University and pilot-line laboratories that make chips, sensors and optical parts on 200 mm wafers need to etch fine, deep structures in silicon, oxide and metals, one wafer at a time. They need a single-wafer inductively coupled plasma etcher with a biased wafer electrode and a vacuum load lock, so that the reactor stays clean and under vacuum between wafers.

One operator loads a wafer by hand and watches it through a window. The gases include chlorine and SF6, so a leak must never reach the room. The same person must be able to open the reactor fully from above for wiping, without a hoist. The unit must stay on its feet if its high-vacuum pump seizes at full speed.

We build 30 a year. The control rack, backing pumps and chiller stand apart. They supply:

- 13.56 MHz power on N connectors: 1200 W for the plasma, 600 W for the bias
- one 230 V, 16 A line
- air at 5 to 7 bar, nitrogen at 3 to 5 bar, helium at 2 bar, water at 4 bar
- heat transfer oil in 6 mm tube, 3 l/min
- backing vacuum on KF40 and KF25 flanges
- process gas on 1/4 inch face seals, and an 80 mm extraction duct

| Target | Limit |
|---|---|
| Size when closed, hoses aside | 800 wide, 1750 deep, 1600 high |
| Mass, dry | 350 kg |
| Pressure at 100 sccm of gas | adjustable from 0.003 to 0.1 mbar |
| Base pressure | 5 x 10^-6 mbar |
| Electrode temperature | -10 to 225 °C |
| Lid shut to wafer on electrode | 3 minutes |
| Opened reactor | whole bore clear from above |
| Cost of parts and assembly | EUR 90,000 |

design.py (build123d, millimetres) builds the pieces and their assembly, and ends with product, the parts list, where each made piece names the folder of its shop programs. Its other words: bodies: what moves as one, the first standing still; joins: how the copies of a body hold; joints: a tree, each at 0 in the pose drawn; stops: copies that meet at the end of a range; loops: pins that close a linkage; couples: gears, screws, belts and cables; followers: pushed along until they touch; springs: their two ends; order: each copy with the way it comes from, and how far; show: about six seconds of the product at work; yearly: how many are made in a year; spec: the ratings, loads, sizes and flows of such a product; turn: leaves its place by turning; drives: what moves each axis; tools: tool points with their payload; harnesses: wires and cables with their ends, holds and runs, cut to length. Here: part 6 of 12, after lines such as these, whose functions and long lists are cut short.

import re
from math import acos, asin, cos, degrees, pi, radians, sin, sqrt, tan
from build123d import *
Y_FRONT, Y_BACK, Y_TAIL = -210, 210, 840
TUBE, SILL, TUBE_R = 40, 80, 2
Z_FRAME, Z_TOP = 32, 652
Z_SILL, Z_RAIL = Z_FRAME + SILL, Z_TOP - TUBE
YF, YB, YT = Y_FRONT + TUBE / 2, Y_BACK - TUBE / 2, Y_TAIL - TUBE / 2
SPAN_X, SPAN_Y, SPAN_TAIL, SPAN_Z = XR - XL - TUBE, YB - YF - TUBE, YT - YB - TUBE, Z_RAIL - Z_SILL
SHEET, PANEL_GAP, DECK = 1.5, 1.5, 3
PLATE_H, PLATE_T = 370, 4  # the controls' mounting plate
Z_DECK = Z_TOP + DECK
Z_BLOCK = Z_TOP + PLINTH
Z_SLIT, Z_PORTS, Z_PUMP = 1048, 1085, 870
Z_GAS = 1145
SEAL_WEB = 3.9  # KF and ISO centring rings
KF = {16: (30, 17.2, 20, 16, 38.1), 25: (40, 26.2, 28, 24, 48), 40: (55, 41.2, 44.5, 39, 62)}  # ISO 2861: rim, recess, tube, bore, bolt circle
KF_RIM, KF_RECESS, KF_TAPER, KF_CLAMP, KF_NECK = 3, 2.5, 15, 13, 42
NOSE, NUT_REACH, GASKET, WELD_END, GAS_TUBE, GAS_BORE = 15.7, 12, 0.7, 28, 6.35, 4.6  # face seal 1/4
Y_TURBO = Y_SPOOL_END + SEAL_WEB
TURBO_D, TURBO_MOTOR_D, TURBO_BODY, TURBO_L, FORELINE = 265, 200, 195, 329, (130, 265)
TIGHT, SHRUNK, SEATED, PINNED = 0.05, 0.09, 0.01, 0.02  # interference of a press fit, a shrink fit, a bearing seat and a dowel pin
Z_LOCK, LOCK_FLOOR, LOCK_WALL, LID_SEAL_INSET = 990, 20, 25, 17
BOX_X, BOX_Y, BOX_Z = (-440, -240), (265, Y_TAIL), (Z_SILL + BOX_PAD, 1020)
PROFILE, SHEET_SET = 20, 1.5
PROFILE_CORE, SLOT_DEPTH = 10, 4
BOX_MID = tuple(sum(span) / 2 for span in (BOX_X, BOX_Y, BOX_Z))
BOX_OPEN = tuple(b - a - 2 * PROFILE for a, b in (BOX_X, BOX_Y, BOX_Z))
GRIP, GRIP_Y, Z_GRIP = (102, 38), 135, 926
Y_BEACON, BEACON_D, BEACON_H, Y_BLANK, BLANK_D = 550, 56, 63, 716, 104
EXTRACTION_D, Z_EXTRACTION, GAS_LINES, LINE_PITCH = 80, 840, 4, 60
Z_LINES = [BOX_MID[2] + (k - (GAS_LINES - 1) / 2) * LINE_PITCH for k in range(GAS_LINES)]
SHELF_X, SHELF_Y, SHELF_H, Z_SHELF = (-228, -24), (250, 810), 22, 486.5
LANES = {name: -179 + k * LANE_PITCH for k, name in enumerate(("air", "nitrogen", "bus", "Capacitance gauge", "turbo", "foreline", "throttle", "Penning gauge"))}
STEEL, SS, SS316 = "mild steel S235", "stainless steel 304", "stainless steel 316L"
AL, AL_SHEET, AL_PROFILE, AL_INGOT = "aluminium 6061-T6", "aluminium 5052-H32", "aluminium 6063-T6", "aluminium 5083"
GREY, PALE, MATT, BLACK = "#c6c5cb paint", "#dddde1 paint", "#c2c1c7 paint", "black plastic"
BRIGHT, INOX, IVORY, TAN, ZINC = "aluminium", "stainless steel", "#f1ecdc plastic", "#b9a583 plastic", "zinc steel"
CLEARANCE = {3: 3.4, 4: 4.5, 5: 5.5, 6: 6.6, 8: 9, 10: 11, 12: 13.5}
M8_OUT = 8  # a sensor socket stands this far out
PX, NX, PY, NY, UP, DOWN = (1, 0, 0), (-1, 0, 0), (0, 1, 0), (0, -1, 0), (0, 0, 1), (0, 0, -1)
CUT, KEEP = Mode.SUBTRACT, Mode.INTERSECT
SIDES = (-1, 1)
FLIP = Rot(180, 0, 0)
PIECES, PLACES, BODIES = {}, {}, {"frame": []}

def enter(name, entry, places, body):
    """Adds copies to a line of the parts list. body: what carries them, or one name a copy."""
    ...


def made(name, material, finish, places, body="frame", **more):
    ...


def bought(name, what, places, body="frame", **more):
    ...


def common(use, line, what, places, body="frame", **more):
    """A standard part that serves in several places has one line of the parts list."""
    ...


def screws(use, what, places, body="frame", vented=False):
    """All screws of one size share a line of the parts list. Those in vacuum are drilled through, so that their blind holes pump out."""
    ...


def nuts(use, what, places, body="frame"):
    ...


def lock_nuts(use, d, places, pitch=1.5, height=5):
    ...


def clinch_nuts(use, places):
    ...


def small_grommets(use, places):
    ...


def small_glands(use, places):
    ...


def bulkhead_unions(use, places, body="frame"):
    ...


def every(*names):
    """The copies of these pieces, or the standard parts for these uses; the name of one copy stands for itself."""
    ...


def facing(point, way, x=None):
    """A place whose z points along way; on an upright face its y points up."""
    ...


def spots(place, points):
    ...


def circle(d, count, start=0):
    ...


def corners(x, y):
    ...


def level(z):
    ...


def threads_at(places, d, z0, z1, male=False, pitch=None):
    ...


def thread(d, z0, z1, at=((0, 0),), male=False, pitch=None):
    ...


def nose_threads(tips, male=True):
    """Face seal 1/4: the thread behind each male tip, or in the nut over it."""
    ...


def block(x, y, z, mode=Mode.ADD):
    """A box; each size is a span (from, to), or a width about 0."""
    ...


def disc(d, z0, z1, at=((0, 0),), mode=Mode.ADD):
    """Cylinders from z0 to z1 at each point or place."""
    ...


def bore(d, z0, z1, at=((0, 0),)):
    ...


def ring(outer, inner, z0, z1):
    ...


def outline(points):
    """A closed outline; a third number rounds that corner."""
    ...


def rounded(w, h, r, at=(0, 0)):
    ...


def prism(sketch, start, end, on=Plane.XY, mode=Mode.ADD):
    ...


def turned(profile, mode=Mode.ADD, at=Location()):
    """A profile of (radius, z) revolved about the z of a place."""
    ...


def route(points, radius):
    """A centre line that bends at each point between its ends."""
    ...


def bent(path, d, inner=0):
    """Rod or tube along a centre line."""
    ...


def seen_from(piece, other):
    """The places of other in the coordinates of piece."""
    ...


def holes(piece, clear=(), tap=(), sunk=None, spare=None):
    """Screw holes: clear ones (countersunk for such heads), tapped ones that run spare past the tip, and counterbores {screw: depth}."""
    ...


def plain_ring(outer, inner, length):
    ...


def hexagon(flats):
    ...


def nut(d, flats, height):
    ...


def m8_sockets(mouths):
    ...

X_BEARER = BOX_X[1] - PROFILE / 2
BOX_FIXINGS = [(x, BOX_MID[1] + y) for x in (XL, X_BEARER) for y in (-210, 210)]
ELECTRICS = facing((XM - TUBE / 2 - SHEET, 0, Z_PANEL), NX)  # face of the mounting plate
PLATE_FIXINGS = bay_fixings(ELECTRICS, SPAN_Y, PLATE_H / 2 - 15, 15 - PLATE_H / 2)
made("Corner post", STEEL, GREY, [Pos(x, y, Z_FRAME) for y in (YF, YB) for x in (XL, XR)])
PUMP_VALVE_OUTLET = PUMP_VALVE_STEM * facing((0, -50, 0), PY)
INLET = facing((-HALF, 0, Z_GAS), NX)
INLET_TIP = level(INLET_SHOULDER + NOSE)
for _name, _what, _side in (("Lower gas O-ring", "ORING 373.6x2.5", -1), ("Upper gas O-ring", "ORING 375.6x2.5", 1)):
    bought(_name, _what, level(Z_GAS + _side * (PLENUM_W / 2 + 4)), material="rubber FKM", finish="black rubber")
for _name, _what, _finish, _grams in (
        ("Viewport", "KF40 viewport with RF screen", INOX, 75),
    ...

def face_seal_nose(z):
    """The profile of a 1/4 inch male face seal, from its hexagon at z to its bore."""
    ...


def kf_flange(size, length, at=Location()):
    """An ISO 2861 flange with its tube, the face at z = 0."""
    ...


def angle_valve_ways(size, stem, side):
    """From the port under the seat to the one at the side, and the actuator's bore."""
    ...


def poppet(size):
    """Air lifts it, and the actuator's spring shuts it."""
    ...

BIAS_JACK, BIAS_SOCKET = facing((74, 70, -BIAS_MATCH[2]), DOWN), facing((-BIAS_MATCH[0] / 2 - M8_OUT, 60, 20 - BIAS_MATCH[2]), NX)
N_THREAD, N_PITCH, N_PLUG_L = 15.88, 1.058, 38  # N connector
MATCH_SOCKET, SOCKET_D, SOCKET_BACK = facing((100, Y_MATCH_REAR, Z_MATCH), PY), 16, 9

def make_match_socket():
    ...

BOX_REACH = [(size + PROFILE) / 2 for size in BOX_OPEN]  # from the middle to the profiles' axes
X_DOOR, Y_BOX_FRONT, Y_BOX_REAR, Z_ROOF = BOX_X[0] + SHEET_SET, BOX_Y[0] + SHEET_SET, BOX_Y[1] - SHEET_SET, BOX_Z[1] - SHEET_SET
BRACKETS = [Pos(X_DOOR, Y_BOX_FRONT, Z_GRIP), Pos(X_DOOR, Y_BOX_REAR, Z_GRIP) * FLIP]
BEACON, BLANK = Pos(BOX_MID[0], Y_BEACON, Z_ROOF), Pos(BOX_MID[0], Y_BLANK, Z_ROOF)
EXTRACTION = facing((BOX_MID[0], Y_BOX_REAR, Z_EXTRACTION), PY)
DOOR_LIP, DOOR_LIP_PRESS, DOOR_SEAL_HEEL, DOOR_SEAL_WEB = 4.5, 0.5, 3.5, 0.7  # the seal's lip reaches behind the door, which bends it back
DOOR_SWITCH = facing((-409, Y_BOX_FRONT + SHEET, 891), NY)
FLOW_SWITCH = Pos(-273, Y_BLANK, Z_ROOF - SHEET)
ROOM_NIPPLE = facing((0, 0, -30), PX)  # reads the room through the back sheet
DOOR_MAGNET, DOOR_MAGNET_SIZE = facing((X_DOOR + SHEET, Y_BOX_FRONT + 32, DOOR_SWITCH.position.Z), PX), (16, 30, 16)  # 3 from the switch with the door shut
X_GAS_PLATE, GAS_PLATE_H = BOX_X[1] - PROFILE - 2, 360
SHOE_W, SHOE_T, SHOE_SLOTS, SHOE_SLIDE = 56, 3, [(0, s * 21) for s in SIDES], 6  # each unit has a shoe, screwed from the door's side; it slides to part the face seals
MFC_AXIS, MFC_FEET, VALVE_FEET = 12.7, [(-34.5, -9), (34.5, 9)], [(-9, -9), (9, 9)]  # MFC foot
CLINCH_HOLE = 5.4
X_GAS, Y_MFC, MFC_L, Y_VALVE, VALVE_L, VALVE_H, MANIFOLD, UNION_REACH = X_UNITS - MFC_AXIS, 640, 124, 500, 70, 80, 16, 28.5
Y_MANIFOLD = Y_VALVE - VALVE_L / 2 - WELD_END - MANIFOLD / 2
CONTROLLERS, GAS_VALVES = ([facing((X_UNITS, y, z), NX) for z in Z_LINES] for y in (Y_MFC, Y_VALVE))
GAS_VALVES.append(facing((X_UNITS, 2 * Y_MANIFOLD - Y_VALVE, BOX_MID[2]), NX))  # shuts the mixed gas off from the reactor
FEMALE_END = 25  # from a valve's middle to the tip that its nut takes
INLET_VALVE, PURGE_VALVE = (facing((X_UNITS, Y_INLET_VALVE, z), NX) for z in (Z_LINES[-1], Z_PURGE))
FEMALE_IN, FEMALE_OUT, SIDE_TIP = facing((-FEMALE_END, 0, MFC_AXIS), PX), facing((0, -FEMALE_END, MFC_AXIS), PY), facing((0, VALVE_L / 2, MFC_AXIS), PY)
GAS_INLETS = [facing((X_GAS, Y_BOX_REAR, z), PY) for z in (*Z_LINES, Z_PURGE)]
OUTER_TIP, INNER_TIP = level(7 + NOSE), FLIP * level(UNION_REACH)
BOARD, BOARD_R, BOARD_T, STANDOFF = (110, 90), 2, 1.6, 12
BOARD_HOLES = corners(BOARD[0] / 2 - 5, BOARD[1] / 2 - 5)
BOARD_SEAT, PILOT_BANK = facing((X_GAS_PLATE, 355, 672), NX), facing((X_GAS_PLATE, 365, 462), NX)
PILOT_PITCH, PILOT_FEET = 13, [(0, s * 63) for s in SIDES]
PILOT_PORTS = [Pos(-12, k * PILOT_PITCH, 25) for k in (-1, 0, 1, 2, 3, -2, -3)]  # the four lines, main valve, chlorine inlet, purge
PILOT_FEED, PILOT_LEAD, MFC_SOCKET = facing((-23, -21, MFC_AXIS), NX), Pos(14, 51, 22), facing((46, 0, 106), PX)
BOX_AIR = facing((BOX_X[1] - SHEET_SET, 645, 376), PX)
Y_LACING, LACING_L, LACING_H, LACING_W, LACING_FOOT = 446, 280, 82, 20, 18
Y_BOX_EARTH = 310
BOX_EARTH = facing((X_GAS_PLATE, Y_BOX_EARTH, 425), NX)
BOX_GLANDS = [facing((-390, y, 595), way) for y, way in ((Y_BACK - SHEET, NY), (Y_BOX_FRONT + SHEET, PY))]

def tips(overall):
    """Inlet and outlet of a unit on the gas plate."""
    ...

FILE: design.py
bought("Beacon base", _what, BEACON, material="PC", finish="#e4e4e0 plastic", grams=45, threads=thread(22, 0, -14, male=True, pitch=1.5))
bought("Beacon dome", _what, BEACON * level(16), material="PC", finish="#e88a0c plastic", grams=25)
bought("Beacon nut", "lock nut M22 x 1.5", BEACON * level(-SHEET - 6), material="PA6", finish=BLACK, grams=3, threads=thread(22, 0, 6, pitch=1.5))
bought("Door switch", "magnetically coded safety switch 24 V, on within 5, off from 15", DOOR_SWITCH, material="PBT-GF30", finish="red plastic", grams=30, threads=thread(4, 0, -10, [(0, s * 6) for s in SIDES]))
bought("Door magnet", "coded magnet for the safety switch", DOOR_MAGNET, material="PBT-GF30", finish="red plastic", grams=15)
bought("Extraction switch", "differential pressure switch 20 Pa, 24 V", FLOW_SWITCH, material="PBT-GF30", finish=BLACK, grams=60, threads=thread(4, 0, -10, [(s * 7.5, 0) for s in SIDES]))
bought("Flow controller", "mass flow controller 100 sccm, face seals 1/4 male, 24 V 4 W", CONTROLLERS, material=SS316, finish=INOX, grams=800, threads=thread(4, 0, 8, MFC_FEET) + nose_threads(tips(MFC_L)))
bought("Gas valve", "pneumatic diaphragm valve, normally closed, face seals 1/4 male", GAS_VALVES, material=SS316, finish=INOX, grams=270, threads=thread(4, 0, 8, VALVE_FEET) + thread(5, VALVE_H, VALVE_H - 5) + nose_threads(tips(VALVE_L)))
bought("Inlet valve", "pneumatic diaphragm valve, normally closed, face seals 1/4: female inlet, two male ports behind the seat", INLET_VALVE, material=SS316, finish=INOX, grams=310,
       threads=thread(5, VALVE_H, VALVE_H - 5) + nose_threads([tips(VALVE_L)[1], SIDE_TIP]) + nose_threads([FEMALE_IN], False))
bought("Purge valve", "pneumatic diaphragm angle valve with check valve, normally closed, face seals 1/4 female", PURGE_VALVE, material=SS316, finish=INOX, grams=300,
       threads=thread(5, VALVE_H, VALVE_H - 5) + nose_threads([FEMALE_IN, FEMALE_OUT], False))
made("Controller shoe", AL_SHEET, BRIGHT, [u * level(-SHOE_T) for u in CONTROLLERS])
made("Valve shoe", AL_SHEET, BRIGHT, [u * level(-SHOE_T) for u in GAS_VALVES])
bought("Gas inlet", "bulkhead union, face seals 1/4 male", GAS_INLETS, material=SS316, finish=INOX, grams=60, threads=thread(14.29, 0, 4.8 - UNION_REACH, male=True, pitch=1.411) + nose_threads([OUTER_TIP]))
bought("Gas inlet nut", "bulkhead nut 9/16-18", [g * level(-SHEET - 5) for g in GAS_INLETS], material=SS316, finish=INOX, grams=6, threads=thread(14.29, 0, 5, pitch=1.411))
made("Gas board", "FR4", "green plastic", BOARD_SEAT * level(STANDOFF))
bought("Standoff", "hexagon standoff, 12 long, tapped through", spots(BOARD_SEAT, BOARD_HOLES), material="brass", finish="chrome", grams=2, threads=thread(3, 0, STANDOFF))
bought("Pilot bank", "manifold with seven 3/2 solenoid pilots 24 V 1 W, normally closed", PILOT_BANK, material=AL, finish="#6d7f99 paint", grams=300)
bulkhead_unions("Box air inlet", BOX_AIR)
lock_nuts("Box air nut", 14, BOX_AIR * level(-SHEET - 4), 1, 4)
small_glands("Box gland", BOX_GLANDS)
lock_nuts("Box gland nut", 12, [g * level(-SHEET - 5) for g in BOX_GLANDS])
small_grommets("Floor grommet", Pos(X_BEARER - 28, Y_BOX_EARTH, BOX_Z[0] + SHEET_SET + SHEET / 2) * FLIP)
screws("Board screw", "ISO7380 M3x6", [p * at for at in (level(-2) * FLIP, level(STANDOFF + BOARD_T)) for p in PLACES["Standoff"]])
screws("Box screw", "ISO4762 M5x25", spots(level(BOX_Z[0] + PROFILE), BOX_FIXINGS))
screws("Door screw", "ISO7380 M4x8", [b * facing((0, 28, 0), NX) for b in BRACKETS])
screws("Bracket screw", "ISO7380 M4x8", [b * facing((x, 0, 0), NY) for b in BRACKETS for x in (25, 39)])
screws("Door switch screw", "ISO7380 M4x10", spots(DOOR_SWITCH * level(SHEET), [(0, s * 6) for s in SIDES]))
screws("Extraction switch screw", "ISO7380 M4x10", spots(FLOW_SWITCH * level(SHEET), [(s * 7.5, 0) for s in SIDES]))
screws("Blank screw", "ISO7380 M3x6", spots(BLANK * level(-SHEET) * FLIP, circle(92, 4, 45)))
screws("Spigot screw", "ISO7380 M3x6", spots(EXTRACTION * level(-SHEET) * FLIP, circle(92, 4, 45)))
screws("Gas plate screw", "ISO7380 M4x8", spots(PLACES["Gas plate"][0] * level(2), corners(BOX_REACH[1] - 2, 140)))
screws("Gas part screw", "ISO10642 M4x8", [p * level(-SHOE_T) * FLIP for units, feet in ((CONTROLLERS, MFC_FEET), (GAS_VALVES, VALVE_FEET)) for u in units for p in spots(u, feet)])
screws("Shoe screw", "ISO7380 M4x10", [p for u in (*CONTROLLERS, *GAS_VALVES) for p in spots(u, SHOE_SLOTS)] + spots(PILOT_BANK * level(SHOE_T), PILOT_FEET))
clinch_nuts("Shoe nut", [p * level(-SHOE_T - 2) for p in PLACES["Shoe screw"]])


def box_profile(k):
    """Slots for the sheets run just behind the two outer faces."""
    length, edge = BOX_OPEN[k], PROFILE / 2
    slot, mouth = (SHEET_SET - edge - 0.1, SHEET_SET + SHEET - edge + 0.1), (edge - SLOT_DEPTH, edge)
    prism(rounded(PROFILE, PROFILE, 0.5) - rounded(PROFILE_CORE, PROFILE_CORE, 1), -length / 2, length / 2)
    block(slot, mouth, length, CUT)
    block(mouth, slot, length, CUT)


def make_box_cross_profile():
    with BuildPart() as p:
        box_profile(0)
    return p.part


def make_box_long_profile():
    with BuildPart() as p:
        box_profile(1)
    return p.part


def make_box_sill_profile():
    with BuildPart() as p:
        box_profile(1)
        holes("Box sill profile", clear=["Box screw"])
    return p.part


def make_box_door_profile():
    with BuildPart() as p:
        box_profile(2)
    return p.part


def make_box_back_profile():
    with BuildPart() as p:
        box_profile(2)
        holes("Box back profile", tap=["Gas plate screw"])
    return p.part


def make_corner_connector():
    with BuildPart() as p:
        block(PROFILE, PROFILE, PROFILE)
        chamfer(p.edges(), 0.5)
        for on in (Plane.XY, Plane.YZ, Plane.ZX):
            prism(rounded(PROFILE_CORE + TIGHT, PROFILE_CORE + TIGHT, 1), 0, PROFILE / 2 + 25, on)
            bore(5, -PROFILE / 2, 1 - PROFILE / 2, [on.location])
    return p.part


def box_sheet(width, height):
    """A sheet whose four tongues lie in the profiles' slots."""
    block(width + 2 * SLOT_DEPTH - 0.2, height - 1, (0, SHEET))
    block(width - 1, height + 2 * SLOT_DEPTH - 0.2, (0, SHEET))


def make_box_door():
    with BuildPart() as p:
        block(BOX_OPEN[1] - 2, (-BOX_OPEN[2] / 2 - SLOT_DEPTH, BOX_OPEN[2] / 2 - 1), (0, SHEET))
        for at in seen_from("Box door", "Door grip"):
            prism(rounded(GRIP[0] - 8, GRIP[1] - 8, 2), -SHEET, 0, Plane(at), CUT)
        holes("Box door", clear=["Door screw"])
    return p.part


def make_door_seal():  # its foot sits in the slots of both uprights and the lintel; the door's lower edge stands in the sill's slot
    across, up = BOX_OPEN[1] / 2, BOX_OPEN[2] / 2
    foot, back, front, heel = 0.5 - SLOT_DEPTH, -0.1, SHEET + 0.1, -DOOR_SEAL_HEEL
    section = outline([(foot, back), (0, back), (0, heel), (2.5, heel), (DOOR_LIP, DOOR_LIP_PRESS), (DOOR_LIP - 1.5, DOOR_LIP_PRESS),
                       (2, heel + 2), (DOOR_SEAL_WEB, heel + 2), (DOOR_SEAL_WEB, front), (foot, front)])
    with BuildPart() as p:
        for edge, inward, along, half in (((-across, 0, 0), PX, NY, up), ((0, up, 0), NY, NX, across), ((across, 0, 0), NX, PY, up)):
            prism(section, -half, half, Plane(edge, inward, along))
    return p.part


def make_box_back_sheet():
    with BuildPart() as p:
        box_sheet(BOX_OPEN[1], BOX_OPEN[2])
        bore(14.2, -SHEET, 0, seen_from("Box back sheet", "Box air inlet"))
        bore(6.5, 25, 35, [seen_from("Box back sheet", "Extraction switch")[0] * ROOM_NIPPLE])
    return p.part


def make_box_front_sheet():
    with BuildPart() as p:
        box_sheet(BOX_OPEN[0], BOX_OPEN[2])
        bore(12, -SHEET, SHEET, seen_from("Box front sheet", "Gas line grommet"))
        bore(12.2, -5, 5, seen_from("Box front sheet", "Box gland"))
        holes("Box front sheet", clear=["Bracket screw", "Door switch screw"])
    return p.part


def make_box_rear_sheet():
    with BuildPart() as p:
        box_sheet(BOX_OPEN[0], BOX_OPEN[2])
        bore(EXTRACTION_D - 4, -SHEET, 0, seen_from("Box rear sheet", "Extraction spigot"))
        bore(14.5, -SHEET, 0, seen_from("Box rear sheet", "Gas inlet"))
        holes("Box rear sheet", clear=["Bracket screw", "Spigot screw"])
    return p.part


def make_box_floor():
    with BuildPart() as p:
        box_sheet(BOX_OPEN[0], BOX_OPEN[1])
        with BuildSketch():  # the extraction draws its air here: 50 m3/h keep the box 40 Pa under the room
            with GridLocations(0, 80, 1, 5):
                SlotOverall(100, 5)
        extrude(amount=SHEET, mode=CUT)
        bore(8, -SHEET, SHEET, seen_from("Box floor", "Floor grommet"))
    return p.part


def make_box_roof():
    with BuildPart() as p:
        box_sheet(BOX_OPEN[0], BOX_OPEN[1])
        bore(22.5, -SHEET, 0, seen_from("Box roof", "Beacon base"))
        bore(EXTRACTION_D - 4, -SHEET, 0, seen_from("Box roof", "Roof blank"))
        holes("Box roof", clear=["Blank screw", "Extraction switch screw"])
    return p.part


def make_door_bracket():  # reaches round the upright and the door's seal
    post = PROFILE - SHEET_SET + 0.5
    with BuildPart() as p:
        prism(outline([(post, SHEET), (46, SHEET), (46, 16), (26, 36), (SHEET, 36), (SHEET, post + DOOR_LIP), (post, post + DOOR_LIP, 2)]), -7, 7)
        holes("Door bracket", tap=["Door screw", "Bracket screw"])
    return p.part


def make_roof_blank():
    with BuildPart() as p:
        disc(BLANK_D, 0, 7)
        chamfer(p.edges().group_by(Axis.Z)[-1], 0.5)
        holes("Roof blank", tap=["Blank screw"])
    return p.part


def make_extraction_spigot():  # for a duct of 80
    with BuildPart() as p:
        disc(BLANK_D, 0, 4)
        ring(EXTRACTION_D, EXTRACTION_D - 4, 0, 35)
        holes("Extraction spigot", tap=["Spigot screw"])
    return p.part


def make_gas_plate():
    with BuildPart() as p:
        block(2 * BOX_REACH[1] + 10, GAS_PLATE_H, (0, 2))
        bore(CLINCH_HOLE, 0, 2, seen_from("Gas plate", "Shoe nut"))
        holes("Gas plate", clear=["Gas plate screw", "Board screw", "Earth bolt", "Lacing bar screw"])
    return p.part


def make_clinch_nut():
    with BuildPart() as p:
        disc(8, -2, 0)
        ring(CLINCH_HOLE + TIGHT, 4, -2, 1.4)
    return p.part


def shoe(piece, length):
    with BuildPart() as p:
        with BuildSketch():
            RectangleRounded(length, SHOE_W, 3)
            with Locations(*SHOE_SLOTS):
                SlotCenterToCenter(SHOE_SLIDE, CLEARANCE[4], mode=CUT)
        extrude(amount=SHOE_T)
        holes(piece, clear=["Gas part screw"])
    return p.part


def make_controller_shoe():
    return shoe("Controller shoe", 86)


def make_valve_shoe():
    return shoe("Valve shoe", 34)


def make_nut_m3():
    return nut(3, 5.5, 2.4)


def make_lacing_bar():  # bridges the gas lines; their cables and pilot hoses are tied to it
    x, toe, t = LACING_L / 2, LACING_L / 2 + LACING_FOOT, SHEET
    half = [(x - t, LACING_H - t, t), (x - t, 0, 2 * t), (toe, 0), (toe, t), (x, t, t), (x, LACING_H, 2 * t)]
    with BuildPart() as p:
        prism(outline([*half, *[(-c[0], *c[1:]) for c in half[::-1]]]), -LACING_W / 2, LACING_W / 2, Plane.XZ)
        holes("Lacing bar", clear=["Lacing bar screw"])
    return p.part


def make_gas_board():  # bus node and interlock relay of the gas box
    with BuildPart() as p:
        prism(rounded(*BOARD, BOARD_R), 0, BOARD_T)
        bore(3.2, 0, BOARD_T, BOARD_HOLES)
    return p.part


def make_standoff():
    return nut(3, 5.5, STANDOFF)


def make_pilot_bank():
    with BuildPart() as p:
        block(40, 138, (0, SHOE_T))
        block(40, 112, (0, 22))
        with Locations((7, 0, 34)), GridLocations(0, PILOT_PITCH, 1, len(PILOT_PORTS)):
            Box(26, PILOT_PITCH - 1, 24)
        for hose, ports in ((4, PILOT_PORTS), (6, [PILOT_FEED])):
            disc(hose + 4, -3, 0, ports)
            bore(hose, -9, 0, ports)
        bore(CLEARANCE[4], 0, SHOE_T, PILOT_FEET)
    return p.part


def make_small_gland(grips=5.8):
    with BuildPart() as p:
        prism(hexagon(15), 0, 3.5)
        turned([(0, -8), (6, -8), (6, 5.5), (8.4, 5.5), (8.4, 16), (6, 22), (0, 22)])
        bore(grips, -8, 22)
    return p.part


def make_lock_nut_m12():
    return nut(12, 17, 5)


def make_door_grip():
    w, h = GRIP
    with BuildPart() as p:
        prism(rounded(w, h, 3), 0, 2)
        prism(rounded(w - 8.2, h - 8.2, 2), -18, 0)
        prism(outline([(s * y, z) for s in SIDES for y, z in ((h / 2 - 3.5, -SHEET), (h / 2 - 4.2, -6))[::s]]), -15, 15, Plane.YZ)  # barbs
        prism(rounded(w - 12, h - 12, 1), -16, 2, mode=CUT)
    return p.part


def make_beacon_base():
    with BuildPart() as p:
        turned([(0, -14), (11, -14), (11, 0), (BEACON_D / 2, 0, 1), (BEACON_D / 2, 16, 1), (0, 16)])
    return p.part


def make_beacon_dome():
    r, h = BEACON_D / 2 - 1, BEACON_H - 16
    with BuildPart() as p:
        turned([(0, 0), (r, 0), (r, 12), (r - 1.5, 13), (r - 8.5, h, 9), (0, h)])
        with Locations(*[Rot(0, 0, 15 * k + 7.5) * Pos(r - 4, 0, 29) * Rot(0, -10, 0) for k in range(24)]):
            Box(2, 1.6, 28, mode=CUT)  # flutes
    return p.part


def make_door_switch():
    with BuildPart() as p:
        block(18, 30, (-35, 0))
        holes("Door switch", tap=["Door switch screw"], spare=3.5)
    return p.part


def make_door_magnet():
    width, height, thick = DOOR_MAGNET_SIZE
    with BuildPart() as p:
        prism(rounded(width, height, 2), 0, thick)
    return p.part


def make_extraction_switch():
    with BuildPart() as p:
        block(24, 40, (-40, 0))
        disc(6, -18, 38, [ROOM_NIPPLE])
        for port in ((-18, -4), (4, 38)):  # box and room, on the two sides of its diaphragm
            bore(3, *port, [ROOM_NIPPLE])
        holes("Extraction switch", tap=["Extraction switch screw"], spare=3.5)
    return p.part


def male_end(body, overall, turn):
    at = level(MFC_AXIS) * turn
    bore(4, 0, body / 2, [at])
    turned([(2.3, body / 2), (8, body / 2), (8, overall / 2 - NOSE), *face_seal_nose(overall / 2 - NOSE)], at=at)


def face_seal_ends(body, overall):
    for s in SIDES:
        male_end(body, overall, Rot(0, s * 90, 0))


def female_ends(places):
    disc(8.9, GASKET, FEMALE_END, places)
    face_seal_nuts(places)
    bore(4, 0, FEMALE_END + 2, places)


def valve_body():
    block(28, 28, (0, 25))
    turned([(0, 25), (11, 25), (11, 38), (17, 38), (17, VALVE_H, 2), (0, VALVE_H)])
    bore(5, VALVE_H - 5, VALVE_H)


def make_flow_controller():
    with BuildPart() as p:
        block(78, 28, (0, 25))
        prism(rounded(76, 27, 3), 25, 115)
        face_seal_ends(78, MFC_L)
        m8_sockets([MFC_SOCKET])
        bore(4, 0, 8, MFC_FEET)
    return p.part


def make_gas_valve():
    with BuildPart() as p:
        valve_body()
        face_seal_ends(28, VALVE_L)
        bore(4, 0, 8, VALVE_FEET)
    return p.part


def make_inlet_valve():
    with BuildPart() as p:
        valve_body()
        female_ends([FEMALE_IN])
        for turn in (Rot(0, 90, 0), Rot(-90, 0, 0)):
            male_end(28, VALVE_L, turn)
    return p.part


def make_purge_valve():
    with BuildPart() as p:
        valve_body()
        female_ends([FEMALE_IN, FEMALE_OUT])
    return p.part


def make_gas_inlet():
    with BuildPart() as p:
        prism(hexagon(19.05), 0, 7)
        turned([(2.3, 7), *face_seal_nose(7)])  # face seal 1/4 male
        turned([(2.3, 0), (7.145, 0), *face_seal_nose(UNION_REACH - NOSE)[1:]], at=FLIP)
        bore(4.6, 0, 7)
    return p.part


def make_gas_inlet_nut():
    return nut(14.29, 19.05, 5)


def make_beacon_nut():
    return nut(22, 27, 6)


# ======================================================================== Gas lines
MFC_IN, MFC_OUT = ([u * tip for u in CONTROLLERS] for tip in tips(MFC_L))
VALVE_IN, VALVE_OUT = ([u * tip for u in GAS_VALVES] for tip in tips(VALVE_L))
FILTER_L, UNION_L = Y_BOX_REAR - UNION_REACH - Y_MFC - MFC_L / 2, Y_MFC - Y_VALVE - (MFC_L + VALVE_L) / 2
SHORT_FILTER_L = FILTER_L - FEMALE_END - VALVE_L / 2
MANIFOLD_L, MANIFOLD_BORE, Y_RISER, X_GAS_BEND = (GAS_LINES - 1) * LINE_PITCH + 20, 9, 250, -296
MANIFOLD_WAIST, MANIFOLD_DEEP = 7, 75
GAS_MANIFOLD, GAS_OUT = Pos(X_GAS, Y_MANIFOLD, BOX_MID[2]), (VALVE_OUT[-1] * level(WELD_END)).position
WELD_ENDS = [*VALVE_OUT[:-1], VALVE_IN[-1], VALVE_OUT[-1], INLET * INLET_TIP]
PURGE_JOINTS = [INLET_VALVE * tips(VALVE_L)[1], INLET_VALVE * SIDE_TIP, GAS_INLETS[-1] * INNER_TIP]
CLIP_T, CLIP_REACH = 1, 12
Z_GAS_RUN = Z_DECK + GAS_TUBE / 2


def both_ends(length):
    return [Location(), level(length) * FLIP]


made("Gas manifold", SS316, INOX, GAS_MANIFOLD)
made("Manifold plug", SS316, INOX, [GAS_MANIFOLD * facing((0, 0, s * MANIFOLD_L / 2), (0, 0, s)) for s in SIDES])
made("Gas line", SS316, INOX, Pos(GAS_OUT))
bought("Gas filter", "in-line gas filter, face seals 1/4 female", MFC_IN[:-1], material=SS316, finish=INOX, grams=150, threads=nose_threads(both_ends(FILTER_L), False))
bought("Chlorine filter", "short in-line gas filter, face seals 1/4 female", MFC_IN[-1], material=SS316, finish=INOX, grams=80, threads=nose_threads(both_ends(SHORT_FILTER_L), False))
bought("Gas union", "rotating union, face seals 1/4 female", MFC_OUT, material=SS316, finish=INOX, grams=65, threads=nose_threads(both_ends(UNION_L), False))
bought("Weld end", "weld gland with its nut, face seal 1/4 female", WELD_ENDS, material=SS316, finish=INOX, grams=33, threads=nose_threads([Location()], False))
bought("Inlet cap", "shipping cap, face seal 1/4 female", [g * OUTER_TIP for g in GAS_INLETS], material=SS316, finish=INOX, grams=35, threads=nose_threads([Location()], False))
GAS_GASKETS = bought("Face seal gasket", "face seal gasket 1/4", [*MFC_IN, *[g * INNER_TIP for g in GAS_INLETS[:-1]], *MFC_OUT, *VALVE_IN[:-1], *PURGE_JOINTS, *WELD_ENDS], material=SS316, finish=INOX, grams=0.5)
bought("Pipe clip", "one-hole pipe strap 6.4", [Pos(X_GAS_BEND, y, Z_DECK) * Rot(0, 0, 180) * Pos(-CLIP_REACH, 0) for y in (50, 150)], material="PA6", finish=BLACK, grams=1)
screws("Pipe clip screw", "ISO7380 M3x6", [p * level(2 * CLIP_T) for p in PLACES["Pipe clip"]])
bought("Gas line grommet", "split grommet 6 for a hole of 12", facing((X_GAS, Y_BOX_FRONT + SHEET / 2, BOX_MID[2]), PY), material="rubber EPDM", finish="black rubber", grams=1)


def make_gas_manifold():
    inlets = [facing((0, 0, z - BOX_MID[2]), PY) for z in Z_LINES]
    with BuildPart() as p:
        block(MANIFOLD, MANIFOLD, MANIFOLD_L)
        for plug in seen_from("Gas manifold", "Manifold plug"):  # drilled from both ends, with a step
            turned([(0, 0), (MANIFOLD_BORE / 2, 0), (MANIFOLD_BORE / 2, -MANIFOLD_DEEP), (0, -MANIFOLD_DEEP - 0.3 * MANIFOLD_BORE)], CUT, plug)
        bore(MANIFOLD_WAIST, -MANIFOLD_L / 2, MANIFOLD_L / 2)
        bore(GAS_BORE, 0, MANIFOLD, [*inlets, facing((0, 0, 0), NY)])
    return p.part


def make_manifold_plug():
    with BuildPart() as p:
        disc(MANIFOLD - 3, 0, 2)
        disc(MANIFOLD_BORE - 0.1, -5, 0)
    return p.part


def gas_route():
    inlet = (WELD_ENDS[-1] * level(WELD_END)).position
    way = [GAS_OUT, (X_GAS, Y_RISER, GAS_OUT.Z), (X_GAS_BEND, Y_RISER, Z_GAS_RUN), (X_GAS_BEND, 0, Z_GAS_RUN), (X_GAS_BEND, 0, Z_GAS), inlet]
    return route([Vector(point) - GAS_OUT for point in way], 15)


def make_gas_line():
    return bent(gas_route(), GAS_TUBE, GAS_BORE)


def face_seal_nuts(places):
    """Each nut reaches over a male tip, which lies at its place."""
    for at in places:
        prism(hexagon(19.05), -NUT_REACH, 20.6 - NUT_REACH, Plane(at))
    bore(14.29, -NUT_REACH, -4, places)
    bore(12.4, -4, GASKET, places)


def female_link(length, body, neck=20):
    with BuildPart() as p:
        disc(8.9, GASKET, length - GASKET)
        disc(body, neck, length - neck)
        face_seal_nuts(both_ends(length))
        bore(GAS_BORE, 0, length)
    return p.part


def make_gas_filter():
    return female_link(FILTER_L, 19)


def make_chlorine_filter():
    return female_link(SHORT_FILTER_L, 19, 13)


def make_gas_union():
    return female_link(UNION_L, 9.5)


def make_weld_end():
    with BuildPart() as p:
        face_seal_nuts([Location()])
        disc(8.9, GASKET, WELD_END - 10)
        ring(GAS_TUBE, GAS_BORE, GASKET, WELD_END)
    return p.part


def make_inlet_cap():
    with BuildPart() as p:
        face_seal_nuts([Location()])
        disc(11.9, 0, GASKET)
    return p.part


def make_face_seal_gasket():
    return plain_ring(11.9, 5.6, GASKET)


def grommet(inner, hole, sheet):
    r, lip, h = inner / 2, hole / 2, sheet / 2
    with BuildPart() as p:
        turned([(r, h + 3, 1), (lip - 0.5, h + 3), (lip + 1, h), (lip, h), (lip, -h), (lip + 3, -h), (lip + 3, -h - 2.5, 1.5), (r, -h - 2.5, 1)])
    return p.part


def make_gas_line_grommet():
    return grommet(GAS_TUBE, 12, SHEET)


def make_pipe_clip():
    near, far, r, t = CLIP_REACH - GAS_TUBE / 2, CLIP_REACH + GAS_TUBE / 2, GAS_TUBE / 2 - 0.1, 2 * CLIP_T
    with BuildPart() as p:
        prism(outline([(-5, 0), (near, 0), (near, GAS_TUBE, r), (far, GAS_TUBE, r), (far, 0.5), (far + t, 0.5), (far + t, GAS_TUBE + t, r + t),
                       (near - t, GAS_TUBE + t, r + t), (near - t, t), (-5, t)]), -5, 5, Plane.XZ)
        bore(CLEARANCE[3], 0, t)
    return p.part


# ======================================================================== Backing lines
FORE_PORT = facing((FORELINE[0], Y_TURBO + FORELINE[1], Z_PUMP), PX)
LOCK_OUTLET = PLACES["Lock pump valve"][0] * PUMP_VALVE_OUTLET * FLIP
ANGLE_40, STUB_L, X_LOCK_LINE, Y_LOCK_LINE, Z_LOCK_LINE = 65, 20, 126, Y_BACK + 40, 530
LOCK_LINE_START = (LOCK_OUTLET * level(SEAL_WEB + STUB_L)).position
LOCK_LINE_END = facing((X_LOCK_LINE, Y_LOCK_LINE, Z_LOCK_LINE), PY)
LINE_PLATE = facing((X_LOCK_LINE, Y_BACK - SHEET, Z_LOCK_LINE), NY)
LINE_HOSE, LINE_HOSE_L, LINE_HOSE_D = facing((X_LOCK_LINE, -60, Z_LOCK_LINE), PY), 150, 33  # takes up what frame and lock stray from each other
FORE_STEM = facing((0, 0, ANGLE_40), PY)
FORE_PILOT = FORE_STEM * level(105)
RING_CLAMPS = {25: LOCK_OUTLET * level(SEAL_WEB / 2), 40: FORE_PORT * level(SEAL_WEB / 2)}
FORE_OUTLET = FORE_PORT * level(SEAL_WEB) * facing((0, -ANGLE_40, ANGLE_40), NY)
DUMP_STUB, DUMP_STUB_D, DUMP_STUB_L = facing((X_LOCK_LINE - KF[25][3] / 2 + 1, 135, Z_LOCK_LINE), NX), 6, 22
DUMP_INLET, DUMP_PILOT = facing((0, -32, 14), NY), level(62)


def clamp_ear(size, side):
    return facing((side * (KF[size][0] / 2 + 10), 8.5, 0), PY)


made("Lock line", SS, INOX, Pos(LOCK_LINE_START))
made("Lock line tail", SS, INOX, LINE_HOSE * level(LINE_HOSE_L))
bought("Lock line hose", "corrugated vacuum hose DN25 with weld ends, 150 long", LINE_HOSE, material=SS316, finish=INOX, grams=90)
made("Lock line flange", SS, INOX, [LOCK_OUTLET * level(SEAL_WEB), LOCK_LINE_END * FLIP])
made("Lock line plate", SS, INOX, LINE_PLATE)
made("Dump stub", SS, INOX, DUMP_STUB)
bought("Helium dump valve", "pneumatic angle valve, normally closed, compression ends 6", DUMP_STUB * level(DUMP_STUB_L), material=SS, finish=INOX, grams=110, threads=threads_at([DUMP_PILOT], 5, 0, -5))
for _size, _at in ((25, LOCK_LINE_END), (40, FORE_OUTLET)):
    bought(f"Flange cap {_size}", f"shipping cap for a KF{_size} flange", _at, material="LDPE", finish="#d8b21c plastic", grams=_size / 10)
bought("Foreline valve", "angle valve KF40 with spring-return air cylinder, normally closed", FORE_PORT * level(SEAL_WEB), material=AL, finish=MATT, grams=950, threads=threads_at([FORE_PILOT], 5, 0, -5))
bought("Foreline poppet", PIECES["Foreline valve"]["bought"], PLACES["Foreline valve"][0] * FORE_STEM, "foreline poppet", material=SS, finish=INOX, grams=150)
for _size, _at in RING_CLAMPS.items():
    common(f"Line ring {_size}", f"Centring ring {_size}", PIECES[f"Centring ring {_size}"]["bought"], _at * level(-SEAL_WEB / 2), material=SS, finish=INOX, grams=_size / 2)
    bought(f"Ring clamp {_size}", f"half of a KF{_size} clamp ring", [_at, _at * Rot(0, 0, 180)], material=AL, finish=BRIGHT, grams=_size, threads=threads_at([clamp_ear(_size, -1)], 5, 0, -8))
screws("Ring clamp screw", "ISO4762 M5x16", [p * clamp_ear(size, 1) for size in RING_CLAMPS for p in PLACES[f"Ring clamp {size}"]])
screws("Line plate screw", "ISO7380 M4x8", spots(LINE_PLATE * level(-SHEET) * FLIP, corners(23, 14)))


def lock_route():
    aside, run, drop = LINE_HOSE.position - LOCK_LINE_START
    return route([(0, 0, 0), (0, 80, 0), (aside, 80, drop), (aside, run, drop)], 56)


def make_lock_line():
    return bent(lock_route(), *KF[25][2:4])


def make_lock_line_tail():
    with BuildPart() as p:
        ring(*KF[25][2:4], 0, Y_LOCK_LINE - STUB_L - LINE_HOSE.position.Y - LINE_HOSE_L)
        bore(DUMP_STUB_D, -1, 5, seen_from("Lock line tail", "Dump stub"))
    return p.part


def make_lock_line_hose():
    with BuildPart() as p:
        disc(LINE_HOSE_D, -1.5, 1.5, [level(z) for z in range(18, LINE_HOSE_L - 17, 6)])
        ring(*KF[25][2:4], 0, LINE_HOSE_L)
    return p.part


def make_dump_stub():  # the helium behind the wafer is pumped away here before the clamp lifts, while the lock's pump valve is shut
    return plain_ring(DUMP_STUB_D, 4, DUMP_STUB_L)


def make_helium_dump_valve():
    with BuildPart() as p:
        prism(hexagon(14), -13, -3)
        disc(11, -3, 3)
        block(22, 22, (3, 25))
        turned([(0, 25), (8, 25), (8, 32), (14, 32), (14, DUMP_PILOT.position.Z, 2), (0, DUMP_PILOT.position.Z)])
        disc(11, -22, 0, [DUMP_INLET])
        prism(hexagon(14), -10, 0, Plane(DUMP_INLET))
        bore(DUMP_STUB_D, -13, 0, [Location(), DUMP_INLET])
        bore(5, 0, 18)
        bore(4, -32, 0, [DUMP_INLET])
        bore(5, -5, 0, [DUMP_PILOT])
    return p.part


def flange_cap(size):
    """Its bead snaps behind the flange's rim."""
    rim = KF[size][0] / 2
    with BuildPart() as p:
        turned([(0, 0), (rim, 0), (rim, -KF_RIM), (rim - 0.3, -KF_RIM - 0.5), (rim + 0.4, -6), (rim + 1, -6), (rim + 1, 1, 1), (0, 1)])
    return p.part


def make_flange_cap_25():
    return flange_cap(25)


def make_flange_cap_40():
    return flange_cap(40)


def make_lock_line_flange():
    with BuildPart() as p:
        kf_flange(25, STUB_L)  # KF25 flange
    return p.part


def make_lock_line_plate():
    with BuildPart() as p:
        prism(rounded(58, 40, 5), 0, 4)
        bore(KF[25][2] + 0.1, 0, 4)
        holes("Lock line plate", tap=["Line plate screw"])
    return p.part


def make_foreline_valve():
    with BuildPart() as p:
        prism(rounded(60, 60, 8), -32, 45, Plane(FORE_STEM))
        disc(62, -60, 0, [FORE_PILOT])
        bore(5, -5, 0, [FORE_PILOT])
        kf_flange(40, ANGLE_40 - 30)
        kf_flange(40, ANGLE_40 - 32, FORE_STEM * level(-ANGLE_40))  # KF40 flange, for the backing pump's hose
        angle_valve_ways(40, FORE_STEM, Location())
    return p.part


def make_foreline_poppet():
    return poppet(40)


def ring_clamp(size):
    rim, _, tube, *_ = (d / 2 for d in KF[size])
    flank = [(r, SEAL_WEB / 2 + KF_RIM + (rim - r) * tan(radians(KF_TAPER))) for r in (tube, rim + 0.3)]
    with BuildPart() as p:
        block(2 * rim + 32, 17, 12)
        ring(2 * rim + 10, 2 * tube + 2, -9, 9)
        turned([*flank, *[(r, -z) for r, z in flank[::-1]]], CUT)
        block(100, (-50, 0.5), 20, CUT)
        bore(5, -8, 0, [clamp_ear(size, -1)])
        bore(CLEARANCE[5], -8, 0, [clamp_ear(size, 1)])
    return p.part


def make_ring_clamp_25():
    return ring_clamp(25)


def make_ring_clamp_40():
    return ring_clamp(40)


# ======================================================================== Controls in the left bay
RAIL_ROWS, RAIL_L, RAIL_H = (110, -95), 290, 7.5
RAIL_UNITS = {  # what it is, rail, place along it, width, height, depth, finish, grams
    "Terminal strip": ("terminal strip, 16 spring terminals 2.5 mm2, rail clip", 0, -90, 84, 60, 40, "grey plastic", 130),
    "Field controller": ("field controller with safety relays and I/O terminals, 24 V 12 W, rail clip", 0, 42, 170, 100, 70, "#d8d8d2 plastic", 700),
    "Power supply": ("power supply 230 V to 24 V 10 A 240 W, rail clip", 1, -106, 50, 125, 115, MATT, 750),
    "Isolator": ("two-pole lockable isolator 25 A 230 V, rail clip", 1, -60, 36, 85, 70, "#b8281e plastic", 150),
    "Breaker": ("two-pole circuit breaker C10 with residual current trip 30 mA type A (RCBO), 230 V, rail clip", 1, -20, 36, 85, 70, "white plastic", 230),
    "Contactor": ("two-pole contactor 20 A 230 V, coil 24 V 2 W, rail clip", 1, 20, 36, 85, 70, "#d8d8d2 plastic", 170),
    "Heater relay": ("solid state relay 230 V 10 A with heat sink, rail clip", 1, 60, 23, 100, 100, BLACK, 200),
    "Column driver": ("reversing motor driver 24 V 6 A, rail clip", 1, 100, 23, 100, 100, "green plastic", 130),
}
VALVES = ELECTRICS * Pos(0, -145, -PLATE_T) * Rot(0, 180, 0)  # on the plate's back, in the wide bay
VALVE_COUNT, VALVE_PITCH, THROTTLE_PLATE = 12, 13, 20
VALVE_PORTS = [[facing(((k - (VALVE_COUNT - 1) / 2) * VALVE_PITCH, 38, z), PY) for z in (10.5, 20.5)] for k in range(VALVE_COUNT)]
VALVE_FEED = facing((88, 0, 16), PX)
VALVE_SOCKET = facing((-91, 0, 16), NX)
TRUNKING, TRUNKING_SIDE, TRUNKING_L, TRUNKING_PITCH = ELECTRICS * Pos(0, 12), 40, 260, 20
MAINS_INLET, INLET_BODY, CONTROL_SOCKET = facing((-70, Y_BACK, 265), PY), (32, 24, 22), facing((-150, Y_BACK, 430), PY)
INLET_FIXINGS = spots(MAINS_INLET, [(s * 21, 0) for s in SIDES])
EARTH_STUDS = [*[Pos(x, YB - 5, Z_SILL) for x in (-320, -275)], facing((X_BEARER - TUBE / 2, Y_BOX_EARTH, Z_FRAME + 25), NX)]
EARTH_BOLTS = [BOX_EARTH, ELECTRICS * Pos(-152, 20), facing((-110, Y_BACK - SHEET, 310), NY)]  # a first nut on a toothed washer makes a stud of each: gas plate, mounting plate, service panel

EARTH_LUGS = [*[p * level(3) for p in EARTH_STUDS], *[p * level(5.9) for p in EARTH_BOLTS]]
EARTH_WASHERS = [*[p * level(1) for p in EARTH_LUGS], *EARTH_BOLTS]
EDGE_GUARD_L, EDGE_GUARD_LEG = 220, 4
REACTOR_EARTH, PILOT_STAY = facing((-165, 140, Z_BLOCK), DOWN), facing((ELECTRICS.position.X + PLATE_T, -15, 410), PX)
SENSOR_BOXES = {"lock": facing((10, -305, Z_LOCK), DOWN, PY), "bay": ELECTRICS * Pos(-90, 6, -PLATE_T) * FLIP, "shelf": Pos(LANES["bus"] + 8, 724, Z_SHELF)}
SENSOR_BOX = (30, 150, 22)
SENSOR_PORTS = [Pos(0, 20 * k - 50, SENSOR_BOX[2] + M8_OUT) for k in range(6)]
SENSOR_TRUNK = facing((8, -SENSOR_BOX[1] / 2 - M8_OUT, 15), NY)
HELIUM_UNIT, HELIUM_OUT, HELIUM_SOCKET = facing((40, Y_BACK - SHEET, 340), NY), level(70), facing((-18 - M8_OUT, 60, 55), NX)
HELIUM_FEET, HELIUM_TIP = [(0, 30), (0, 65)], FLIP * level(6 + NOSE)
HELIUM_OUT_TIP, HELIUM_TEE_MID, HELIUM_TEE_ARM = HELIUM_OUT * level(NOSE), 22, 22  # from here on the helium line is a wall of the reactor's vacuum
HELIUM_RUN, HELIUM_BRANCH = level(HELIUM_TEE_MID + HELIUM_TEE_ARM), facing((0, HELIUM_TEE_ARM, HELIUM_TEE_MID), PY)
BIAS_INLET, BIAS_INLET_BACK = facing((BIAS_JACK.position.X, Y_BACK - SHEET, 305), PY), 25

made("Mounting plate", AL_SHEET, BRIGHT, ELECTRICS * level(-PLATE_T))
bought("Top hat rail", "top hat rail EN 60715 35 x 7.5, 290 long", [ELECTRICS * Pos(0, y) for y in RAIL_ROWS], material=STEEL, finish=ZINC, grams=95)
for _name, (_what, _rail, _x, *_, _finish, _grams) in RAIL_UNITS.items():
    bought(_name, _what, ELECTRICS * Pos(_x, RAIL_ROWS[_rail], RAIL_H), material="PA6 V0", finish=_finish, grams=_grams)
bought("Valve terminal", "valve terminal, twelve solenoid pilots 24 V 1 W, with exhaust throttle plates for pins and clamp", VALVES, material=AL, finish="#6d7f99 paint", grams=960)
bought("Trunking", "slotted wiring duct 40 x 40, 260 long", TRUNKING, material="PVC", finish="#8b8f94 plastic", grams=70)
bought("Trunking lid", "lid for wiring duct 40, 260 long", TRUNKING * level(TRUNKING_SIDE), material="PVC", finish="#8b8f94 plastic", grams=25)
bought("Mains inlet", "appliance inlet IEC 60320 C20, 230 V 16 A, with flange", MAINS_INLET, material="PA6 V0", finish=BLACK, grams=20)
bought("Control socket", "panel socket M12, 8 poles, thread 16 x 1.5", CONTROL_SOCKET, material="brass", finish="chrome", grams=20, threads=thread(SOCKET_D, 0, -SOCKET_BACK, male=True, pitch=1.5))
lock_nuts("Control socket nut", SOCKET_D, CONTROL_SOCKET * level(-SHEET - 5))

enter("Hose stay", PIECES["Hose stay"], PILOT_STAY, "frame")
bought("Edge guard", "self-gripping edge clip strip for sheet 4, 220 long", ELECTRICS * Pos(EDGE_GUARD_L / 2 - 80, PLATE_H / 2, -PLATE_T / 2), material="PVC", finish=BLACK, grams=6)
nuts("Stay nut", "ISO4032 M6", PILOT_STAY * level(-PLATE_T) * FLIP)
bought("Earth stud", "earthing weld stud with contact flange, thread 6 x 12", EARTH_STUDS, material=SS, finish=INOX, grams=6, threads=thread(6, 3, 15, male=True))
bought("Sensor box", "I/O box on the RS-485 bus, six sensor sockets, 24 V 2 W", SENSOR_BOXES.values(), material="PBT-GF30", finish=BLACK, grams=120)
bought("Helium controller", "pressure controller 0 to 25 mbar for helium, 24 V 3 W", HELIUM_UNIT, material=SS, finish=MATT, grams=450,
       threads=thread(4, 0, 8, HELIUM_FEET) + nose_threads([HELIUM_TIP, HELIUM_OUT_TIP]))
bought("Helium tee", "welded tee, face seal 1/4 female to two double-ferrule ends 6 with support sleeves, helium-tight", HELIUM_UNIT * HELIUM_OUT_TIP,
       material=SS316, finish=INOX, grams=75, threads=nose_threads([Location()], False))
HELIUM_GASKET, = enter("Face seal gasket", PIECES["Face seal gasket"], PLACES["Helium tee"], "frame")
HELIUM_CAP, = enter("Inlet cap", PIECES["Inlet cap"], HELIUM_UNIT * HELIUM_TIP, "frame")
bought("Bias inlet", "N bulkhead jack for RG393", BIAS_INLET, material="brass", finish="chrome", grams=45, threads=thread(N_THREAD, 0, 20, male=True, pitch=N_PITCH))
bought("Bias inlet nut", "nut for an N bulkhead jack", BIAS_INLET * level(SHEET), material="brass", finish="chrome", grams=3, threads=thread(N_THREAD, 0, 3, pitch=N_PITCH))
screws("Sensor box screw", "ISO4762 M4x10", [box * Pos(-8, s * (SENSOR_BOX[1] / 2 + 5), 4) for box in SENSOR_BOXES.values() for s in SIDES])
clinch_nuts("Sensor box nut", [p * level(-4 - SHEET) for p in PLACES["Sensor box screw"][-2:]])
screws("Helium screw", "ISO7380 M4x8", [p * FLIP for p in spots(HELIUM_UNIT * level(-SHEET), HELIUM_FEET)])
bought("Earth washer", "toothed lock washer DIN 6797 A6.4", EARTH_WASHERS, material=SS, finish=INOX, grams=0.3)
nuts("Earth nut", "ISO4032 M6", [p * level(0.7) for p in EARTH_WASHERS])
screws("Earth bolt", "ISO4762 M6x20", [p * level(-t) * FLIP for p, t in zip(EARTH_BOLTS, (2, PLATE_T, SHEET))])
screws("Earth screw", "ISO7380 M5x10", REACTOR_EARTH * level(1))
BOX_EARTH_BOLT, PLATE_EARTH_BOLT, PANEL_EARTH_BOLT, REACTOR_EARTH_SCREW = every("Earth bolt", "Earth screw")
screws("Mains inlet screw", "ISO4762 M3x10", [p * level(3) for p in INLET_FIXINGS])
nuts("Mains inlet nut", "ISO4032 M3", [p * level(-SHEET) * FLIP for p in INLET_FIXINGS])
screws("Trunking screw", "ISO7380 M4x8", spots(TRUNKING * level(SHEET), [(s * 120, 0) for s in SIDES]))
screws("Mounting plate screw", "ISO7380 M5x10", PLATE_FIXINGS)
screws("Rail screw", "ISO7380 M4x8", [ELECTRICS * Pos(s * 138, y, 1) for y in RAIL_ROWS for s in SIDES])
screws("Valve terminal screw", "ISO4762 M4x10", spots(VALVES * level(6), corners(92, 25)))


def make_mounting_plate():
    with BuildPart() as p:
        block(SPAN_Y - 2 * PANEL_GAP, PLATE_H, (0, PLATE_T))
        bore(CLEARANCE[6], -PLATE_T, 0, seen_from("Mounting plate", "Stay nut"))
        holes("Mounting plate", clear=["Mounting plate screw", "Earth bolt"], tap=["Rail screw", "Valve terminal screw", "Clip screw", "Trunking screw", "Sensor box screw"])
    return p.part


def make_top_hat_rail():
    half = [(13.5, 0), (13.5, RAIL_H - 1), (17.5, RAIL_H - 1), (17.5, RAIL_H), (12.5, RAIL_H), (12.5, 1)]
    with BuildPart() as p:
        prism(outline([*half, *[(-y, z) for y, z in half[::-1]]]), -RAIL_L / 2, RAIL_L / 2, Plane.YZ)
        holes("Top hat rail", clear=["Rail screw"])
    return p.part


def rail_unit(name):
    width, height, depth = RAIL_UNITS[name][3:6]
    with BuildPart() as p:
        block(width, height, (-4, 0.7 * depth))
        block(width, 0.55 * height, (0, depth))
        block(width, 35, (-1, 0), CUT)  # grips the rail's flanges
        block(width, 33.8, (-4, 0), CUT)
    return p.part


def make_terminal_strip():
    return rail_unit("Terminal strip")


def make_field_controller():
    return rail_unit("Field controller")


def make_power_supply():
    return rail_unit("Power supply")


def make_breaker():
    return rail_unit("Breaker")


def make_isolator():
    return rail_unit("Isolator")


def make_contactor():
    return rail_unit("Contactor")


def make_heater_relay():
    return rail_unit("Heater relay")


def make_column_driver():
    return rail_unit("Column driver")


def make_trunking():
    side, wall = TRUNKING_SIDE, TRUNKING_SIDE / 2
    half = [(wall, 0), (wall, side - 2), (wall + 0.6, side - 2), (wall, side), (wall - SHEET, side), (wall - SHEET, SHEET)]
    with BuildPart() as p:
        prism(outline([*half, *[(-y, z) for y, z in half[::-1]]]), -TRUNKING_L / 2, TRUNKING_L / 2, Plane.YZ)
        with Locations((0, 0, side / 2 + 8)), GridLocations(TRUNKING_PITCH, 0, TRUNKING_L // TRUNKING_PITCH, 1):
            Box(10, side + 2, side, mode=CUT)
        holes("Trunking", clear=["Trunking screw"])
    return p.part


def make_trunking_lid():
    wall = TRUNKING_SIDE / 2
    half = [(wall + 0.7, 0), (wall + 0.7, -2), (wall + 0.1, -2), (wall + 0.9, -4.5), (wall + 1.9, -4.5), (wall + 1.9, 1.2)]
    with BuildPart() as p:
        prism(outline([*half, *[(-y, z) for y, z in half[::-1]]]), -TRUNKING_L / 2, TRUNKING_L / 2, Plane.YZ)
    return p.part


def make_mains_inlet():
    w, h, depth = INLET_BODY
    with BuildPart() as p:
        prism(rounded(52, 34, 4), 0, 3)
        prism(rounded(w, h, 2), -depth, 0)
        prism(rounded(29, 21, 3.5), -17, 3, mode=CUT)  # IEC 60320 C20
        with Locations((0, 4, -10), (-6.5, -4, -10), (6.5, -4, -10)):
            Box(5, 2, 15)
        holes("Mains inlet", clear=["Mains inlet screw"])
    return p.part


def make_control_socket():
    return make_match_socket()


def make_earth_stud():
    with BuildPart() as p:
        disc(14, 0, 3)
        disc(6, 3, 15)
    return p.part


def make_edge_guard():  # where cables cross the mounting plate's upper edge
    with BuildPart() as p:
        prism(rounded(EDGE_GUARD_LEG + SHEET, PLATE_T + 2 * SHEET, 1, ((SHEET - EDGE_GUARD_LEG) / 2, 0)), -EDGE_GUARD_L / 2, EDGE_GUARD_L / 2, Plane.YZ)
        block(EDGE_GUARD_L, (-EDGE_GUARD_LEG, 0), PLATE_T - TIGHT, CUT)
    return p.part


def make_earth_washer():
    return plain_ring(11, 6.4, 0.7)


def make_nut_m6():
    return nut(6, 10, 5.2)


def make_sensor_box():
    width, length, height = SENSOR_BOX
    with BuildPart() as p:
        prism(rounded(width, length + 20, 3), 0, 4)
        prism(rounded(width, length, 3), 0, height)
        m8_sockets([*SENSOR_PORTS, SENSOR_TRUNK])
        holes("Sensor box", clear=["Sensor box screw"])
    return p.part


def make_helium_controller():
    with BuildPart() as p:
        prism(rounded(36, 100, 3, (0, 30)), 0, HELIUM_OUT.position.Z)
        bore(4, 0, HELIUM_OUT.position.Z)
        turned([(2.3, 0), *face_seal_nose(0)], at=HELIUM_OUT)  # face seal 1/4 male
        turned([(2.3, 0), (8, 0), (8, 6), *face_seal_nose(6)], at=FLIP)  # face seal 1/4 male
        m8_sockets([HELIUM_SOCKET])
        bore(4, 0, 8, HELIUM_FEET)
    return p.part


def make_bias_inlet():
    with BuildPart() as p:
        disc(14, -BIAS_INLET_BACK, 0)
        prism(hexagon(22), -4, 0)
        ring(N_THREAD, 8.1, 0, 22)  # N jack
        disc(3, 0, 17)
    return p.part


def make_bias_inlet_nut():
    return nut(N_THREAD, 19, 3)
